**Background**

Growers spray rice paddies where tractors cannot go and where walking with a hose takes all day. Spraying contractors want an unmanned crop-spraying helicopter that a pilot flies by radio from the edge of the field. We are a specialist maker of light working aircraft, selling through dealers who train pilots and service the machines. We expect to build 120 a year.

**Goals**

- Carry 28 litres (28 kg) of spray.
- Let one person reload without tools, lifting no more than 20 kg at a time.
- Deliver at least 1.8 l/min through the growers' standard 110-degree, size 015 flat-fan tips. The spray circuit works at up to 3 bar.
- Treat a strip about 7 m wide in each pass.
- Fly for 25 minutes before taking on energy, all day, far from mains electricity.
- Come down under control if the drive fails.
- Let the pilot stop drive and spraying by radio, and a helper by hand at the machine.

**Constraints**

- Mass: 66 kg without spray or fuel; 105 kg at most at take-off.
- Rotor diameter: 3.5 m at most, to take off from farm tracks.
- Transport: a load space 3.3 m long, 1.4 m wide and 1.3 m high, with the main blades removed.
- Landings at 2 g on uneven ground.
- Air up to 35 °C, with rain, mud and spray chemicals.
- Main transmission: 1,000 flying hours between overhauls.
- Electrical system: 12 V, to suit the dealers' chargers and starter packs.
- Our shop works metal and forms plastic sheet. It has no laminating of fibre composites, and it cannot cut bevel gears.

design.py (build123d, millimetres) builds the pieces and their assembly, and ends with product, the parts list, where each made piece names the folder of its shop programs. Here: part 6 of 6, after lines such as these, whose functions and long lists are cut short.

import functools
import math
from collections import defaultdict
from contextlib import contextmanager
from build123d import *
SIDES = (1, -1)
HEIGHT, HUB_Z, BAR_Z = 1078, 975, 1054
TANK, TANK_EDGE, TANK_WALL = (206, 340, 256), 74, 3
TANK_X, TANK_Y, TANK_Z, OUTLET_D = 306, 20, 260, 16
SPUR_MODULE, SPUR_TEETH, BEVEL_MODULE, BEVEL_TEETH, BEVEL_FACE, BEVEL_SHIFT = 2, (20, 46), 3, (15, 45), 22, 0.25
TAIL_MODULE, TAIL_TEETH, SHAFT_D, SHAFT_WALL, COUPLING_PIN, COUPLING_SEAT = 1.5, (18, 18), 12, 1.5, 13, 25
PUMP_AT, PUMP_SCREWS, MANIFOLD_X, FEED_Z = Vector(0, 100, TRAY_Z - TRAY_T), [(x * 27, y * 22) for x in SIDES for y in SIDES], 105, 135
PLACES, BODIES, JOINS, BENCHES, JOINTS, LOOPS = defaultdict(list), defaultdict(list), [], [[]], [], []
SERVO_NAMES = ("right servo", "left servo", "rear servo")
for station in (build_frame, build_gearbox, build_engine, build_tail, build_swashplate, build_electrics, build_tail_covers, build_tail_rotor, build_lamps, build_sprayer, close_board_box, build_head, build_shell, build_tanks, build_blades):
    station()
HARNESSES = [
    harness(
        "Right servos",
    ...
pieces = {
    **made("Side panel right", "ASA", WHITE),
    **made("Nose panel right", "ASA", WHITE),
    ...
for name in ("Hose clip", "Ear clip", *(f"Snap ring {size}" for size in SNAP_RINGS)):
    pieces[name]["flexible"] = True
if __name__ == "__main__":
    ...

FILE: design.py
    product = {
        "name": "Unmanned crop-spraying helicopter",
        "yearly": 120,
        "pieces": pieces,
        "bodies": BODIES,
        "joins": JOINS,
        "joints": JOINTS,
        "loops": LOOPS,
        "couples": [
            {"follows": "countershaft", "drive": "rotor", "ratio": BEVEL_TEETH[1] / BEVEL_TEETH[0], "between": ["Bevel pinion-1", "Crown wheel-1"]},
            {"follows": "input shaft", "drive": "countershaft", "ratio": -SPUR_TEETH[1] / SPUR_TEETH[0], "between": ["Spur pinion-1", "Spur wheel-1"]},
            {"follows": "tail rotor", "drive": "input shaft", "ratio": TAIL_TEETH[0] / TAIL_TEETH[1], "between": ["Tail bevel wheel-1", "Tail bevel pinion-1"]},
        ],
        "drives": [
            {"joint": "rotor", "by": ["Engine-1", "Crankshaft-1"], "rated": 190, "peak": 215, "speed": 5220},  # 32.8 N m x 6.9, less 4%
            *({"joint": name, "by": [f"Swash servo-{k}", f"Swash servo arm-{k}"], "rated": 3, "peak": 8, "speed": 350} for k, name in enumerate(SERVO_NAMES, 1)),
            *({"joint": name, "by": [f"Small servo-{k}", f"Small servo arm-{k}"], "rated": 1, "peak": 2.5, "speed": 600} for k, name in enumerate(("throttle", "tail servo"), 1)),
        ],
        "tools": [{"on": f"Spray tank-{k}", "at": [s * TANK_X, TANK_Y, TANK_Z + TANK[2] / 2], "payload_kg": 14} for k, s in enumerate(SIDES, 1)],
        "balances": True,  # it flies
        "harnesses": HARNESSES,
        "order": BENCHES[0],
        "show": [
            {"move": {"throttle": -35, **dict.fromkeys(SERVO_NAMES, -28)}, "seconds": 1},
            {"move": {"throttle": 35, "tail servo": -15, "rotor": 120, **dict.fromkeys(SERVO_NAMES, 20)}, "seconds": 2},
            {"move": {"tail servo": 15, "rotor": 420, **dict(zip(SERVO_NAMES, (-8, -8, 16)))}, "seconds": 2, "steady": True},
            {"move": {"throttle": 0, "tail servo": 0, "rotor": 720, **dict(zip(SERVO_NAMES, (-12, 12, 0)))}, "seconds": 2, "steady": True},
        ],
        "spec": {"grams": 66000, "size": [None, None, HEIGHT], "volts": 12, "flows": [{"of": "water", "bar": 3, "in": [TANK_X, TANK_Y, TANK_Z], "out": [MANIFOLD_X + 20, PUMP_AT.Y, FEED_Z], "bore": 4}]},
    }
